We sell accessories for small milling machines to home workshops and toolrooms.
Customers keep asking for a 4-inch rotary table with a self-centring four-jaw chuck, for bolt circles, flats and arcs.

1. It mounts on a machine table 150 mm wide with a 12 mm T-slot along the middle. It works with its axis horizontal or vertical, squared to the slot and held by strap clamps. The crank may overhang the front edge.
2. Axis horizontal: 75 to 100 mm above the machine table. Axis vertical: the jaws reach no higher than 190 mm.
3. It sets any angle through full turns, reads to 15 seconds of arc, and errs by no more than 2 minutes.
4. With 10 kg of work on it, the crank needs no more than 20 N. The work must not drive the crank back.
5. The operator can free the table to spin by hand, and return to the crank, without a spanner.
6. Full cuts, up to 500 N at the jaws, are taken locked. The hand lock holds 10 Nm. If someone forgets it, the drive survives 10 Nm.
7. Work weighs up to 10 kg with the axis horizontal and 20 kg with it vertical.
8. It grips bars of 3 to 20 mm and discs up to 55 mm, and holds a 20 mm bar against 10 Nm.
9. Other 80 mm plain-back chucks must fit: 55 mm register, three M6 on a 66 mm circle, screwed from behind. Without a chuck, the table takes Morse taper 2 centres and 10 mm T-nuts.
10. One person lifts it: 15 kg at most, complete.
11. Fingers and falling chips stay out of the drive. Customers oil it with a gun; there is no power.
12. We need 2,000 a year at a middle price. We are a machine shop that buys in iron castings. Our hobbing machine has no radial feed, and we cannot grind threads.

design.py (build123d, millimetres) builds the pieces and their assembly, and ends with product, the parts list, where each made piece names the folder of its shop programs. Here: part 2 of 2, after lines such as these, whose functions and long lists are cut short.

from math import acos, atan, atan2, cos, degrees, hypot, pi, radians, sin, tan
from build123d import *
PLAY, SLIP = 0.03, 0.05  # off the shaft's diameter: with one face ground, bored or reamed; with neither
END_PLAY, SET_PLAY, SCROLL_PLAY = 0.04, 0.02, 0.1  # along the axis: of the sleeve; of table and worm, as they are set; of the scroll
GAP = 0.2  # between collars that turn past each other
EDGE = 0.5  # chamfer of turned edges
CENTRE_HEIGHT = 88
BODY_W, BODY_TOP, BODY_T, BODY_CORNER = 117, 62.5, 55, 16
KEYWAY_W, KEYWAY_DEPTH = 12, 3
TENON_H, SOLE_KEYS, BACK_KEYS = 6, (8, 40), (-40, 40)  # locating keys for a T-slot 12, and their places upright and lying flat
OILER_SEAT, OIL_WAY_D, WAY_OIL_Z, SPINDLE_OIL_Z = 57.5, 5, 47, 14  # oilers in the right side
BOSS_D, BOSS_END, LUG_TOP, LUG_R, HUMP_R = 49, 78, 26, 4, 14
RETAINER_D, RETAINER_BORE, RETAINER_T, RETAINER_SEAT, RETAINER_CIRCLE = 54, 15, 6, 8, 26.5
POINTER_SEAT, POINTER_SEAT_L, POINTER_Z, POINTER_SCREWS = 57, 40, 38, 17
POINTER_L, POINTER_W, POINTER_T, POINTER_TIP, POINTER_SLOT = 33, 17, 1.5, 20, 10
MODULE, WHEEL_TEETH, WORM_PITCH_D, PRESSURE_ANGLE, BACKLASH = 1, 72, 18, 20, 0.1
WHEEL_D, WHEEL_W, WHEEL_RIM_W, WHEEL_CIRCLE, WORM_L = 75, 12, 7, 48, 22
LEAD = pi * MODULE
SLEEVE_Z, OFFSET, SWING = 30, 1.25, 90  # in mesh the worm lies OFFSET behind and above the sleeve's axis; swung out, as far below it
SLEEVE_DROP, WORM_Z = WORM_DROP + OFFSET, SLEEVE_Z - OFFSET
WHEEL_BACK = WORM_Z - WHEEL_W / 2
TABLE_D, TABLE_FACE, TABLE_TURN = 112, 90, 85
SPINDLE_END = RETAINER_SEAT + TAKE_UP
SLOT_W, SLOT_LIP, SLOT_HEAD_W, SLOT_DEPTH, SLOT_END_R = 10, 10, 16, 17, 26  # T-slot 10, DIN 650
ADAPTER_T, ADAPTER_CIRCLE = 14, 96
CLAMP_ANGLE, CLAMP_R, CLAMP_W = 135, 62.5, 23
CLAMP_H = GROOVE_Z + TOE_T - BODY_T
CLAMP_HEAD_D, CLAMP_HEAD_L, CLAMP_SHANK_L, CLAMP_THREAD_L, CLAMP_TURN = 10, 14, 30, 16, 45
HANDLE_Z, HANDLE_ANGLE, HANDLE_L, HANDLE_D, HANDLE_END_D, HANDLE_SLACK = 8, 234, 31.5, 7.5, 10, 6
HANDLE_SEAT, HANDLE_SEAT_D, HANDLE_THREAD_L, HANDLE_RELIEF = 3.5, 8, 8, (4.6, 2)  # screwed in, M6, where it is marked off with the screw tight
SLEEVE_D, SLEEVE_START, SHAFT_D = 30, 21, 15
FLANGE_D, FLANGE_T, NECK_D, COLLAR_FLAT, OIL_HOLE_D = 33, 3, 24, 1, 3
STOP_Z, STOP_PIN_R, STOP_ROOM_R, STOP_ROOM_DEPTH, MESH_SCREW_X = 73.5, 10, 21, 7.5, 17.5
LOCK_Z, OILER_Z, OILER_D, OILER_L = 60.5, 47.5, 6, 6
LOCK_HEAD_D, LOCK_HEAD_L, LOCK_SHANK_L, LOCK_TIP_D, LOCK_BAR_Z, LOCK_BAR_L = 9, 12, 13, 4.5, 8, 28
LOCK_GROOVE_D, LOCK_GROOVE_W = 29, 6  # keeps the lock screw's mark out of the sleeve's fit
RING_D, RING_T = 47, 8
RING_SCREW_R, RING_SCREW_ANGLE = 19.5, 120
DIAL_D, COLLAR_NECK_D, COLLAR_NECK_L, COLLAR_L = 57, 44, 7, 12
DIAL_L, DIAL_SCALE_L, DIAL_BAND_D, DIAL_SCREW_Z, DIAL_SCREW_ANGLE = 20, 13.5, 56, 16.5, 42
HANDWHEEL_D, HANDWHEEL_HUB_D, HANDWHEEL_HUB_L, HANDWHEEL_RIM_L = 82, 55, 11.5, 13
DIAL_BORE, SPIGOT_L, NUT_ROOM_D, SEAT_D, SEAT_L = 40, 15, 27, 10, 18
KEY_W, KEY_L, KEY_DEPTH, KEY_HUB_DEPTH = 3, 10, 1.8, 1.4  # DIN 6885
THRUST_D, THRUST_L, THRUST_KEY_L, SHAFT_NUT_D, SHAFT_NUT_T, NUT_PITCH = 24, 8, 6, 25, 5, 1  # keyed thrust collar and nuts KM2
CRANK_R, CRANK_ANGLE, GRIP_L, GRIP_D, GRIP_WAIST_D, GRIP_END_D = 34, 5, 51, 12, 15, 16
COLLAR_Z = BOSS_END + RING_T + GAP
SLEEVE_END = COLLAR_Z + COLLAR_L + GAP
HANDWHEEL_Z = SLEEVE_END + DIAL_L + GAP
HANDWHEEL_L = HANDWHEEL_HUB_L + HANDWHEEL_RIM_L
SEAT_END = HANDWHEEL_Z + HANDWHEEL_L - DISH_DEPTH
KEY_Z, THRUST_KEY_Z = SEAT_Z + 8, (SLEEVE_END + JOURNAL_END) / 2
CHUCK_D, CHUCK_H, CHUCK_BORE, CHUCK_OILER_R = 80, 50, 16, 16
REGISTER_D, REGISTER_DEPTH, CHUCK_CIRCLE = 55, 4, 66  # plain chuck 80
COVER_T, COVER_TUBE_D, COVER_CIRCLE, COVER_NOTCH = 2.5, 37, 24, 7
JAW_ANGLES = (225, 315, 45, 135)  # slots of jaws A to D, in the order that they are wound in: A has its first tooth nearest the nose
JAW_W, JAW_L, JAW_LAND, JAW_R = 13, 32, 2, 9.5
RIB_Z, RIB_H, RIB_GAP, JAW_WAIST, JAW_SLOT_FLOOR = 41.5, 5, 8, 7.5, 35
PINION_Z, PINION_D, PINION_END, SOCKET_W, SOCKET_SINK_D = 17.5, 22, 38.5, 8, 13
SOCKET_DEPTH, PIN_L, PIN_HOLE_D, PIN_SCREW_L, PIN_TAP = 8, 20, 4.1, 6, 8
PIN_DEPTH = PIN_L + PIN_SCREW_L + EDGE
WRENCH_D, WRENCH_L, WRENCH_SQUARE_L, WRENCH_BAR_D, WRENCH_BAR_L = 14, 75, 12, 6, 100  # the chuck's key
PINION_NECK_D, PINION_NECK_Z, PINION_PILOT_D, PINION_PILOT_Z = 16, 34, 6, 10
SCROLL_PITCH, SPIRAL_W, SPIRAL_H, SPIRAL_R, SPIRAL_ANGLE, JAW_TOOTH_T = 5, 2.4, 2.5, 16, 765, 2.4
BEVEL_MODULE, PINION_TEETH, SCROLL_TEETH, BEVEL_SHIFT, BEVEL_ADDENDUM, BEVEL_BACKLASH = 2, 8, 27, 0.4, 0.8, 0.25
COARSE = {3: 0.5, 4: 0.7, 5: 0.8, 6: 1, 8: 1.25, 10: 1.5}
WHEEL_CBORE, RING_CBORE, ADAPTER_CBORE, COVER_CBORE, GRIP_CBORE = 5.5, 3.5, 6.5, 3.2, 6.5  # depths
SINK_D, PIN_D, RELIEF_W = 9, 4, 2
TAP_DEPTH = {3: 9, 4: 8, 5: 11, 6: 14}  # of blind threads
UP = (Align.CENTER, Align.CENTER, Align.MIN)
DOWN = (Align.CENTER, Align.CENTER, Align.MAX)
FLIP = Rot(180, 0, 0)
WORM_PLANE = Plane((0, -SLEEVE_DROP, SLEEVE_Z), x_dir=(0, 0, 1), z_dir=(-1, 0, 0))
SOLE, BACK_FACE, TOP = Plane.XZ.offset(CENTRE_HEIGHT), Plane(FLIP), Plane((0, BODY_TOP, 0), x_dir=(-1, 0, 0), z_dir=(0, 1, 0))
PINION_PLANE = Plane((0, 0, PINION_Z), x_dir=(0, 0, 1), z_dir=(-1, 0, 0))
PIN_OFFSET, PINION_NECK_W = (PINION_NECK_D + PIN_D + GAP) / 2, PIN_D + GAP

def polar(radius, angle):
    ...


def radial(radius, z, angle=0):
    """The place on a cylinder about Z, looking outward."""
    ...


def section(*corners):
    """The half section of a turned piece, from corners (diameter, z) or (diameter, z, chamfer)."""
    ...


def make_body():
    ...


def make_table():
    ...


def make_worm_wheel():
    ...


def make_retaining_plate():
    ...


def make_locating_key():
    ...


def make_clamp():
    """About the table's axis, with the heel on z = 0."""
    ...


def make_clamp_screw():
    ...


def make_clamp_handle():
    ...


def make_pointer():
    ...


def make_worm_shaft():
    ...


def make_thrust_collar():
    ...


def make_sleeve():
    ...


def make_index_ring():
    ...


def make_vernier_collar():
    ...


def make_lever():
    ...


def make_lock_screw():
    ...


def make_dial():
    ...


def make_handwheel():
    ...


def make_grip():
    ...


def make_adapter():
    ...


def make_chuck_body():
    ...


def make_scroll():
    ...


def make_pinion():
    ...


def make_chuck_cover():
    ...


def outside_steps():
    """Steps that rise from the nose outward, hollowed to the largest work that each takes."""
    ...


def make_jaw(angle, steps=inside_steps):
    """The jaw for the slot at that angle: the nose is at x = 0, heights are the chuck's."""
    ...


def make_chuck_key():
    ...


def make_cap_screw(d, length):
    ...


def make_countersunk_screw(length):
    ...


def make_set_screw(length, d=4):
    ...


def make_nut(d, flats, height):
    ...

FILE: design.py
def make_lock_nut():
    """ISO 7040, M10, with its nylon insert."""
    with BuildPart() as nut:
        add(make_nut(10, 16, 8.4))
        revolve(section((10, 8.4), (15, 8.4), (15, 11.4, 1.1), (10, 11.4)), Axis.Z)
    return nut.part


def make_shaft_nut():
    """DIN 981 KM2, M15 x 1, with four slots for a hook spanner."""
    with BuildPart() as nut:
        revolve(section((SHAFT_D, 0), (SHAFT_NUT_D, 0, EDGE), (SHAFT_NUT_D, SHAFT_NUT_T, EDGE), (SHAFT_D, SHAFT_NUT_T)), Axis.Z)
        with PolarLocations(SHAFT_NUT_D / 2, 4):
            Box(4, 4, SHAFT_NUT_T, align=UP, mode=Mode.SUBTRACT)
    return nut.part


def make_washer(bore, outside, thickness):
    with BuildPart() as washer:
        Cylinder(outside / 2, thickness, align=UP)
        Hole(bore / 2)
    return washer.part


def make_pin(length):
    with BuildPart() as pin:
        Cylinder(PIN_D / 2, length, align=UP)
        chamfer(pin.edges().filter_by(GeomType.CIRCLE), 0.4)
    return pin.part


def make_spring_pin(length):
    with BuildPart() as pin:
        Cylinder(PIN_D / 2, length, align=UP)
        chamfer(pin.edges().filter_by(GeomType.CIRCLE), 0.75, 0.4)
        Hole(PIN_D / 2 - 0.8)
        Box(0.48, PIN_D, length, align=(Align.CENTER, Align.MIN, Align.MIN), mode=Mode.SUBTRACT)
    return pin.part


def make_key(length):
    with BuildPart() as key:
        with BuildSketch():
            SlotOverall(length, KEY_W)
        extrude(amount=KEY_W)
    return key.part


def make_t_nut():
    """DIN 508, M8 for a slot of 10; the head's shoulder is on z = 0."""
    with BuildPart() as nut:
        Box(15, 15, 6, align=DOWN)
        Box(15, 9.6, 6, align=UP)
        Hole(4)
    return nut.part


def make_oiler():
    with BuildPart() as oiler:
        revolve(section((0, -OILER_L), (OILER_D, -OILER_L, EDGE), (OILER_D, 0, 0.3), (3, 0), (2.4, -0.8), (0, -0.8)), Axis.Z)
        with Locations((0, 0, -1.6)):
            Sphere(1.4)
    return oiler.part


if __name__ == "__main__":
    base = Pos(0, 0, CENTRE_HEIGHT + TENON_H - KEYWAY_DEPTH) * Rot(90, 0, 0)
    table = base * Rot(0, 0, TABLE_TURN)
    adapter = base * Pos(0, 0, TABLE_FACE)
    chuck = adapter * Pos(0, 0, ADAPTER_T)
    sleeve = base * WORM_PLANE.location
    worm = sleeve * Pos(-OFFSET, OFFSET, 0)
    crank = worm * Rot(0, 0, CRANK_ANGLE)
    grip = crank * Pos(CRANK_R, 0, HANDWHEEL_Z + HANDWHEEL_L)
    collar = worm * Pos(0, 0, COLLAR_Z)
    dial = worm * Pos(0, 0, SLEEVE_END)
    clamp = base * Rot(0, 0, CLAMP_ANGLE) * Pos(0, 0, BODY_T)
    clamp_screw = clamp * Pos(CLAMP_R, 0, CLAMP_H + COARSE[6] * CLAMP_TURN / 360) * Rot(0, 0, HANDLE_ANGLE - CLAMP_ANGLE)
    lock = sleeve * radial(LOCK_GROOVE_D / 2, LOCK_Z)
    pointer = base * Plane((-POINTER_SEAT, 0, POINTER_Z), x_dir=(0, 0, 1), z_dir=(-1, 0, 0)).location
    pinion = chuck * PINION_PLANE.location
    slot = table * radial(SLOT_END_R + SLOT_W, TABLE_FACE - SLOT_LIP)
    retainer = table * Pos(0, 0, RETAINER_SEAT - SET_PLAY) * FLIP
    tenons = [base * SOLE.location * Pos(0, z, -KEYWAY_DEPTH) for z in SOLE_KEYS]
    pinion_pin = chuck * Pos(-PINION_NECK_Z, PIN_OFFSET, PIN_DEPTH - PIN_L)
    spares = [Pos(x, y, (JAW_W - PLAY) / 2) * Rot(-90, 0, 0) for y in (0, 38) for x in (0, 57)]
    m3x8, m3x12, oiler = make_cap_screw(3, 8), make_cap_screw(3, 12), make_oiler()

    assembly = Compound(children=[
        base * make_body(),  # Body-1
        table * make_table(),  # Table-1
        table * Pos(0, 0, WHEEL_BACK) * make_worm_wheel(),  # Worm wheel-1
        *[table * Pos(0, 0, WHEEL_BACK + WHEEL_CBORE) * FLIP * at * make_cap_screw(5, 16) for at in PolarLocations(WHEEL_CIRCLE / 2, 3)],  # Wheel screw
        retainer * make_retaining_plate(),  # Retaining plate-1
        *[retainer * Pos(0, 0, RETAINER_T - 0.02) * at * make_countersunk_screw(16) for at in PolarLocations(RETAINER_CIRCLE / 2, 3)],  # Plate screw
        *[table * Pos(0, 0, SPINDLE_END - 6) * FLIP * at * make_set_screw(6) for at in PolarLocations(RETAINER_CIRCLE / 2, 3, 60)],  # Jack screw
        *[at * make_locating_key() for at in tenons],  # Locating key
        *[at * Pos(0, 0, TENON_H - 0.02) * make_countersunk_screw(12) for at in tenons],  # Key screw
        clamp * make_clamp(),  # Clamp-1
        clamp_screw * make_clamp_screw(),  # Clamp screw-1
        clamp_screw * radial(HANDLE_SEAT, HANDLE_Z) * make_clamp_handle(),  # Clamp handle-1
        pointer * make_pointer(),  # Pointer-1
        *[pointer * Pos(0, side * POINTER_SCREWS / 2, POINTER_T) * m3x8 for side in (1, -1)],  # Pointer screw
        sleeve * radial(BODY_T - SLEEVE_Z, OILER_Z) * oiler,  # Oiler-1
        chuck * Pos(CHUCK_OILER_R, 0, CHUCK_H) * oiler,  # Oiler-2
        base * radial(OILER_SEAT, WAY_OIL_Z) * oiler,  # Oiler-3
        base * radial(OILER_SEAT, WORM_Z) * oiler,  # Oiler-4
        base * radial(OILER_SEAT, SPINDLE_OIL_Z) * oiler,  # Oiler-5
        sleeve * make_sleeve(),  # Eccentric sleeve-1
        sleeve * radial(STOP_PIN_R, STOP_Z, 180) * make_spring_pin(10),  # Stop pin-1
        sleeve * Pos(-MESH_SCREW_X, 0) * radial(PIN_D / 2 + 8, STOP_Z, 90) * make_set_screw(8),  # Mesh screw-1
        sleeve * Pos(-MESH_SCREW_X, 0) * radial(PIN_D / 2 + 8 + 6, STOP_Z, 90) * make_set_screw(6),  # Jam screw-1
        sleeve * Pos(0, 0, BOSS_END) * make_index_ring(),  # Index ring-1
        *[sleeve * Pos(0, 0, BOSS_END + RING_T - RING_CBORE) * at * m3x12 for at in PolarLocations(RING_SCREW_R, 2, RING_SCREW_ANGLE)],  # Ring screw
        lock * make_lock_screw(),  # Lock screw-1
        lock * radial(-LOCK_BAR_L / 2, LOCK_SHANK_L + LOCK_BAR_Z, 90) * make_pin(LOCK_BAR_L),  # Lock bar-1
        collar * make_vernier_collar(),  # Vernier collar-1
        collar * radial(COLLAR_NECK_D / 2, COLLAR_NECK_L / 2) * make_lever(),  # Sleeve lever-1
        collar * radial(NECK_D / 2 - COLLAR_FLAT + 8, COLLAR_NECK_L / 2, 180) * make_set_screw(8),  # Set screw-1
        dial * radial((DIAL_BORE - SLIP) / 2 + 8, DIAL_SCREW_Z, DIAL_SCREW_ANGLE) * make_set_screw(8),  # Set screw-2
        crank * make_worm_shaft(),  # Worm shaft-1
        crank * radial(SHAFT_D / 2 - KEY_DEPTH, THRUST_KEY_Z) * make_key(THRUST_KEY_L),  # Thrust key-1
        crank * Pos(0, 0, SLEEVE_END + SET_PLAY) * make_thrust_collar(),  # Thrust collar-1
        *[crank * Pos(0, 0, SLEEVE_END + SET_PLAY + THRUST_L + SHAFT_NUT_T * n) * make_shaft_nut() for n in range(2)],  # Shaft nut
        crank * radial(SEAT_D / 2 - KEY_DEPTH, KEY_Z) * make_key(KEY_L),  # Key-1
        dial * make_dial(),  # Dial-1
        crank * Pos(0, 0, HANDWHEEL_Z) * make_handwheel(),  # Handwheel-1
        crank * Pos(0, 0, SEAT_END) * make_washer(10.5, 20, 2),  # Handwheel washer-1
        crank * Pos(0, 0, SEAT_END + 2) * make_lock_nut(),  # Handwheel nut-1
        grip * make_nut(6, 10, 3),  # Grip nut-1
        grip * Pos(0, 0, 3 + GAP) * make_grip(),  # Grip-1
        grip * Pos(0, 0, 3 + 2 * GAP + GRIP_L - GRIP_CBORE) * make_cap_screw(6, 60),  # Grip screw-1
        adapter * make_adapter(),  # Adapter-1
        *[table * Pos(0, 0, TABLE_FACE - SLOT_LIP) * at * make_t_nut() for at in PolarLocations(ADAPTER_CIRCLE / 2, 3)],  # T-nut
        *[chuck * at * make_cap_screw(8, 30) for at in PolarLocations(ADAPTER_CIRCLE / 2, 3, TABLE_TURN)],  # Adapter screw
        *[adapter * Pos(0, 0, ADAPTER_CBORE) * FLIP * at * make_cap_screw(6, 20) for at in PolarLocations(CHUCK_CIRCLE / 2, 3)],  # Chuck screw
        chuck * make_chuck_body(),  # Chuck body-1
        chuck * Pos(0, 0, PINION_Z) * make_scroll(),  # Scroll-1
        pinion * make_pinion(),  # Pinion-1
        pinion_pin * make_pin(PIN_L),  # Pinion pin-1
        pinion_pin * Pos(0, 0, -PIN_SCREW_L) * FLIP * make_set_screw(PIN_SCREW_L, 5),  # Pin screw-1
        chuck * make_chuck_cover(),  # Chuck cover-1
        *[chuck * Pos(0, 0, REGISTER_DEPTH + COVER_CBORE) * FLIP * at * m3x8 for at in PolarLocations(COVER_CIRCLE / 2, 3)],  # Cover screw
        chuck * Rot(0, 0, JAW_ANGLES[0]) * Pos(JAW_R, 0) * make_jaw(JAW_ANGLES[0]),  # Jaw A-1
        chuck * Rot(0, 0, JAW_ANGLES[1]) * Pos(JAW_R, 0) * make_jaw(JAW_ANGLES[1]),  # Jaw B-1
        chuck * Rot(0, 0, JAW_ANGLES[2]) * Pos(JAW_R, 0) * make_jaw(JAW_ANGLES[2]),  # Jaw C-1
        chuck * Rot(0, 0, JAW_ANGLES[3]) * Pos(JAW_R, 0) * make_jaw(JAW_ANGLES[3]),  # Jaw D-1
        spares[0] * make_jaw(JAW_ANGLES[0], outside_steps),  # Outside jaw A-1
        spares[1] * make_jaw(JAW_ANGLES[1], outside_steps),  # Outside jaw B-1
        spares[2] * make_jaw(JAW_ANGLES[2], outside_steps),  # Outside jaw C-1
        spares[3] * make_jaw(JAW_ANGLES[3], outside_steps),  # Outside jaw D-1
        Pos(45, 45, WRENCH_D / 2) * Rot(-90, 0, 0) * make_chuck_key(),  # Chuck key-1
    ])

    def made(folder, material, finish, *threads):
        return {"folder": folder, "material": material, "finish": finish, **({"threads": list(threads)} if threads else {})}

    def thread(male, d, start, end, pitch=None):
        return {"male": male, "d": d, "pitch": pitch or COARSE[d], "from": list(start), "to": list(end)}

    def copies(name, count):
        return [f"{name}-{n + 1}" for n in range(count)]

    def at(place):
        return list(place.position)

    IRON, STEEL, FREE, CASE = "cast iron", "steel C45", "free-cutting steel 11SMnPb30", "case-hardening steel 16MnCr5"
    TOUGH = "alloy steel 42CrMo4"
    SATIN, BRIGHT, BLACK = "satin chrome", "bright steel", "blackened steel"
    FRONT, BACK, LEFT, RIGHT = [0, -1, 0], [0, 1, 0], [-1, 0, 0], [1, 0, 0]
    jaws = [f"Jaw {letter}" for letter in "ABCD"]
    outside_jaws = [f"Outside jaw {letter}" for letter in "ABCD"]
    side_oilers = copies("Oiler", 5)[2:]
    loose = [f"{name}-1" for name in (*outside_jaws, "Chuck key")]
    outward = [[polar(1, angle)[0], 0, polar(1, angle)[1]] for angle in JAW_ANGLES]
    closing = JAW_R - JAW_LAND / 2  # until the jaws meet
    opening = 6.5  # while each has a tooth on the full rib; the key turns on without end, and winds them out to be changed
    key_turn = 360 / SCROLL_PITCH * SCROLL_TEETH / PINION_TEETH  # degrees at the key for 1 mm at the jaws

    def put(names, way, travel):
        return {"put": names if isinstance(names, list) else [names], "from": way, "travel": travel}

    def way(place):
        return list(Plane(place).z_dir)

    product = {
        "name": "4-inch rotary table with four-jaw chuck",
        "yearly": 2000,
        "pieces": {
            # The body's machined faces are masked and stay bright
            "Body": made("body", IRON, "black paint", *[thread(False, 6, (*spot, BODY_T), (*spot, BODY_T - depth)) for spot, depth in (
                (polar(CLAMP_R, CLAMP_ANGLE), TAP_DEPTH[6]), ((-LOCK_Z, -SLEEVE_DROP), BODY_T - SLEEVE_Z - SLEEVE_D / 2))]),
            "Table": made("table", IRON, BRIGHT),
            "Worm wheel": made("worm_wheel", "bronze CuAl10", "bronze"),
            "Retaining plate": made("retaining_plate", FREE, BLACK),
            "Locating key": made("locating_key", STEEL, BLACK),
            "Clamp": made("clamp", STEEL, SATIN),
            "Clamp screw": made("clamp_screw", STEEL, SATIN, thread(True, 6, (0, 0, -CLAMP_SHANK_L), (0, 0, CLAMP_THREAD_L - CLAMP_SHANK_L))),
            "Clamp handle": made("clamp_handle", STEEL, SATIN),
            "Pointer": made("pointer", "stainless steel 304", "stainless steel"),
            "Eccentric sleeve": made("sleeve", IRON, BRIGHT),
            "Index ring": made("index_ring", FREE, SATIN),
            "Lock screw": made("lock_screw", STEEL, BLACK, thread(True, 6, (0, 0, 0), (0, 0, LOCK_SHANK_L - RELIEF_W))),
            "Vernier collar": made("vernier_collar", FREE, SATIN),
            "Sleeve lever": made("lever", STEEL, SATIN),
            "Worm shaft": made("worm_shaft", TOUGH, BRIGHT),
            "Thrust collar": made("thrust_collar", STEEL, BRIGHT),
            "Dial": made("dial", FREE, SATIN),
            "Handwheel": made("handwheel", FREE, "chrome", thread(False, 6, (CRANK_R, 0, HANDWHEEL_L), (CRANK_R, 0, HANDWHEEL_HUB_L))),
            "Grip": made("grip", FREE, SATIN),
            "Adapter": made("adapter", STEEL, BRIGHT),
            "Chuck body": made("chuck_body", "ductile iron GJS-600", BRIGHT),
            "Scroll": made("scroll", TOUGH, BRIGHT),
            "Pinion": made("pinion", CASE, BRIGHT),
            "Chuck cover": made("chuck_cover", FREE, BLACK),
            **{jaw: made(jaw.lower().replace(" ", "_"), TOUGH, BRIGHT) for jaw in jaws + outside_jaws},
            "Wheel screw": {"bought": "ISO4762 M5x16", "finish": BLACK},
            "Plate screw": {"bought": "ISO10642 M4x16", "finish": BLACK},
            "Jack screw": {"bought": "ISO4026 M4x6", "finish": BLACK},
            "Key screw": {"bought": "ISO10642 M4x12", "finish": BLACK},
            "Pointer screw": {"bought": "ISO4762 M3x8", "finish": BLACK},
            "Ring screw": {"bought": "ISO4762 M3x12", "finish": BLACK},
            "Cover screw": {"bought": "ISO4762 M3x8", "finish": BLACK},
            "Chuck screw": {"bought": "ISO4762 M6x20", "finish": BLACK},
            "Adapter screw": {"bought": "ISO4762 M8x30", "finish": BLACK},
            "Grip screw": {"bought": "ISO4762 M6x60", "finish": "zinc steel"},  # class 12.9, zinc flake
            "Mesh screw": {"bought": "ISO4026 M4x8", "finish": BLACK},
            "Jam screw": {"bought": "ISO4026 M4x6", "finish": BLACK},
            "Set screw": {"bought": "ISO4026 M4x8", "finish": BLACK},
            "Pinion pin": {"bought": "hardened dowel pin 4 m6 x 20, steel, ISO 8734", "material": "bearing steel 100Cr6", "finish": BRIGHT, "grams": 2},
            "Pin screw": {"bought": "ISO4026 M5x6", "finish": BLACK},
            "Stop pin": {"bought": "slotted spring pin ISO 8752 4 x 10, heavy duty, 11.24 kN", "material": "spring steel", "finish": "oiled spring steel", "grams": 0.6},
            "Lock bar": {"bought": "ISO2338 4x28", "finish": BLACK},
            "Shaft nut": {"bought": "slotted lock nut KM2, M15 x 1, DIN 981", "material": STEEL, "finish": BLACK, "grams": 11,
                          "threads": [thread(False, SHAFT_D, (0, 0, 0), (0, 0, SHAFT_NUT_T), NUT_PITCH)]},
            "Handwheel washer": {"bought": "ISO7089 M10", "finish": BLACK},
            "Handwheel nut": {"bought": "ISO7040 M10", "finish": BLACK},
            "Grip nut": {"bought": "ISO4035 M6", "finish": BLACK},
            "Key": {"bought": "parallel key DIN6885 A 3 x 3 x 10, steel C45", "material": STEEL, "finish": BRIGHT, "grams": 0.66},
            "Thrust key": {"bought": "parallel key DIN6885 A 3 x 3 x 6, steel C45", "material": STEEL, "finish": BRIGHT, "grams": 0.38},
            "Chuck key": {"bought": "lathe chuck key, 8 mm square, with ejector spring", "material": STEEL, "finish": BLACK, "grams": 105},
            "T-nut": {"bought": "T-nut DIN508 M8 x 10", "material": STEEL, "finish": BLACK, "grams": 13,
                      "threads": [{"male": False, "d": 8, "pitch": 1.25, "from": [0, 0, 6], "to": [0, 0, -6]}]},
            "Oiler": {"bought": "press-in ball oiler 6 x 6", "material": "brass", "finish": "brass", "grams": 1},
        },
        "bodies": {
            "frame": ["Body-1"],  # with the clamp, which rocks a tenth on its heel when it is slack
            "sleeve": ["Eccentric sleeve-1", "Stop pin-1", "Vernier collar-1", "Sleeve lever-1", "Set screw-1"],
            "worm": ["Worm shaft-1", "Thrust key-1", "Thrust collar-1", *copies("Shaft nut", 2), "Key-1", "Handwheel-1",
                     "Handwheel washer-1", "Handwheel nut-1", "Grip nut-1", "Grip screw-1"],
            "dial": ["Dial-1", "Set screw-2"],
            "grip": ["Grip-1"],
            "lock screw": ["Lock screw-1", "Lock bar-1"],
            "clamp screw": ["Clamp screw-1", "Clamp handle-1"],
            "table": ["Table-1", "Worm wheel-1", "Retaining plate-1", "Adapter-1", "Chuck body-1", "Chuck cover-1", "Pinion pin-1", "Pin screw-1", "Oiler-2",
                      *[copy for name in ("Wheel screw", "Plate screw", "Jack screw", "T-nut", "Adapter screw", "Chuck screw", "Cover screw") for copy in copies(name, 3)]],
            "pinion": ["Pinion-1"],
            "scroll": ["Scroll-1"],
            **{jaw: [f"{jaw}-1"] for jaw in jaws},
        },
        "joins": [*[[oiler, "Body-1", "press"] for oiler in ("Oiler-1", *side_oilers)], ["Oiler-2", "Chuck body-1", "press"], ["Stop pin-1", "Eccentric sleeve-1", "press"],
                  ["Lock bar-1", "Lock screw-1", "press"], ["Sleeve lever-1", "Vernier collar-1", "press"], ["Worm wheel-1", "Table-1", "press"]],
        "joints": [
            {"name": "lock", "type": "screw", "on": "frame", "moves": "lock screw", "at": at(lock), "axis": FRONT, "pitch": COARSE[6],
             "range": [0, 360 * (LOCK_SHANK_L - RELIEF_W) / COARSE[6]], "comes_out": True},
            {"name": "disengage", "type": "hinge", "on": "frame", "moves": "sleeve", "at": at(sleeve), "axis": LEFT, "range": [0, SWING],
             "after": {"lock": 180}, "holds_by": ["Lock screw-1", "Eccentric sleeve-1"]},
            {"name": "crank", "type": "hinge", "on": "sleeve", "moves": "worm", "at": at(worm), "axis": LEFT},
            {"name": "zero", "type": "hinge", "on": "worm", "moves": "dial", "at": at(dial), "axis": LEFT, "holds_by": ["Set screw-2", "Handwheel-1"]},
            {"name": "grip", "type": "hinge", "on": "worm", "moves": "grip", "at": at(grip), "axis": LEFT},
            {"name": "table", "type": "hinge", "on": "frame", "moves": "table", "at": at(base), "axis": FRONT},
            {"name": "clamp", "type": "screw", "on": "frame", "moves": "clamp screw", "at": at(clamp_screw), "axis": BACK, "pitch": COARSE[6],
             "range": [-HANDLE_SLACK, CLAMP_TURN]},  # eased until the handle lies against the table's rim; with the handle unscrewed it comes right out
            {"name": "key", "type": "hinge", "on": "table", "moves": "pinion", "at": at(pinion), "axis": RIGHT, "range": [-opening * key_turn, closing * key_turn]},
            {"name": "scroll", "type": "hinge", "on": "table", "moves": "scroll", "at": at(chuck), "axis": FRONT},
            *[{"name": jaw, "type": "slide", "on": "table", "moves": jaw, "at": at(chuck * Pos(0, 0, RIB_Z)), "axis": out, "range": [-closing, CHUCK_D / 2 - JAW_R],
               "comes_out": True} for jaw, out in zip(jaws, outward)],
        ],
        "stops": [{"joint": "lock", "at": 0, "between": ["Lock screw-1", "Eccentric sleeve-1"]},
                  {"joint": "disengage", "at": 0, "between": ["Stop pin-1", "Mesh screw-1"]},
                  {"joint": "disengage", "at": SWING, "between": ["Stop pin-1", "Body-1"]},
                  {"joint": "clamp", "at": CLAMP_TURN, "between": ["Clamp screw-1", "Clamp-1"]},
                  {"joint": "key", "at": closing * key_turn, "between": ["Jaw A-1", "Jaw B-1"]}],
        # The table follows the crank only with 'disengage' at 0; with the worm swung out it turns by hand
        "couples": [{"follows": "table", "drive": "crank", "ratio": 1 / WHEEL_TEETH, "between": ["Worm wheel-1", "Worm shaft-1"]},
                    {"follows": "scroll", "drive": "key", "ratio": PINION_TEETH / SCROLL_TEETH, "between": ["Scroll-1", "Pinion-1"]},
                    *[{"follows": jaw, "drive": "scroll", "ratio": -SCROLL_PITCH / 360, "between": [f"{jaw}-1", "Scroll-1"]} for jaw in jaws]],
        "order": [
            put("Body-1", [0, 0, 1], 10),
            put("Oiler-1", FRONT, 20),
            put(side_oilers, RIGHT, 20),
            {"group": "table", "steps": [put("Table-1", FRONT, 10), put("Worm wheel-1", BACK, 40), put(copies("Wheel screw", 3), BACK, 40)]},
            put("@table", FRONT, 80),
            put("Retaining plate-1", BACK, 20),
            put(copies("Plate screw", 3), BACK, 25),
            put(copies("Jack screw", 3), BACK, 20),
            {**put("Worm shaft-1", LEFT, 100), "lead": LEAD, "at": at(worm)},
            {"group": "sleeve", "steps": [put("Eccentric sleeve-1", LEFT, 10), put("Stop pin-1", BACK, 20)]},
            put("@sleeve", LEFT, 140),
            put("Mesh screw-1", [0, 0, 1], 30),
            put("Jam screw-1", [0, 0, 1], 30),
            put("Index ring-1", LEFT, 80),
            put(copies("Ring screw", 2), LEFT, 30),
            {"group": "lock", "steps": [put("Lock screw-1", FRONT, 10), put("Lock bar-1", [0, 0, 1], 30)]},
            put("@lock", FRONT, 20),
            {"group": "collar", "steps": [put("Vernier collar-1", LEFT, 10), put("Sleeve lever-1", FRONT, 20)]},
            put("@collar", LEFT, 70),
            put("Set screw-1", BACK, 20),
            put("Thrust key-1", FRONT, 10),
            put("Thrust collar-1", LEFT, 60),
            put("Shaft nut-1", LEFT, 60),
            put("Shaft nut-2", LEFT, 60),
            put("Key-1", FRONT, 10),
            put("Dial-1", LEFT, 60),
            put("Handwheel-1", LEFT, 60),
            put("Set screw-2", way(dial * radial(0, 0, DIAL_SCREW_ANGLE)), 20),
            put("Handwheel washer-1", LEFT, 20),
            put("Handwheel nut-1", LEFT, 20),
            {"group": "grip", "steps": [put("Grip-1", LEFT, 10), put("Grip screw-1", LEFT, 70), put("Grip nut-1", RIGHT, 20)]},
            put("@grip", LEFT, 20),
            put("Pointer-1", LEFT, 10),
            put(copies("Pointer screw", 2), LEFT, 15),
            put("Clamp-1", way(clamp * radial(0, 0)), 20),
            put("Clamp screw-1", FRONT, 40),
            put("Clamp handle-1", way(clamp_screw * radial(0, 0)), 12),
            {"group": "chuck", "steps": [
                put("Chuck body-1", FRONT, 10),
                put("Oiler-2", FRONT, 10),
                # The jaws may also be wound in last with the key, A to D, as is usual
                *[put(f"{jaw}-1", out, 40) for jaw, out in zip(jaws, outward)],
                put("Scroll-1", BACK, 45),
                put("Pinion-1", LEFT, 35),
                put("Pinion pin-1", BACK, 30),
                put("Pin screw-1", BACK, 15),
                put("Chuck cover-1", BACK, 30),
                put(copies("Cover screw", 3), BACK, 20),
                put("Adapter-1", BACK, 10),
                put(copies("Chuck screw", 3), BACK, 30)]},
            *[put(f"T-nut-{n + 1}", way(table * radial(0, 0, 120 * n)), 20) for n in range(3)],
            put("@chuck", FRONT, 20),
            put(copies("Adapter screw", 3), FRONT, 40),
            put(copies("Locating key", 2), [0, 0, -1], 10),
            put(copies("Key screw", 2), [0, 0, -1], 20),
            put(loose, [0, 0, 1], 20),
        ],
        "show": [{"move": {"key": 1800}, "seconds": 2}, {"move": {"crank": 3240}, "seconds": 3.5, "steady": True}, {"move": {"clamp": CLAMP_TURN}, "seconds": 0.5}],
        "carries": [{"on": ["Chuck body-1"], "newtons": 100}],
        "stands": False,  # strapped down by the foot's ledge and the pocket in its back, with its keys in a T-slot
        "mounted": ["Body-1"],
        "beside": loose,
        "edge": [-1, 0, BOSS_END],  # the handwheel overhangs the machine's table
        "spec": {
            "mates": [["Table-1", "MT2 socket"], ["Table-1", "T-slot 10", at(slot), way(slot)], ["T-nut-1", "T-nut 10"],
                      ["Chuck body-1", "plain chuck 80"], ["Adapter-1", "back plate 80"]],
            "work": [{"drive": "crank", "by": "hand", "out": "table", "travel": 5, "newtons": 13000},
                     {"drive": "key", "by": "hand", "out": "Jaw A", "travel": 10, "newtons": 2500}],
            "loads": [{"on": "Chuck body-1", "newtons": 500, "way": BACK}, {"joint": "table", "newton_metres": 13}, {"joint": "key", "newton_metres": 20}],
            "size": [292, 291, 153.5],  # with the loose jaws and key; the unit is 256 x 183 x 153.5
            "grams": 13500,
        },
    }
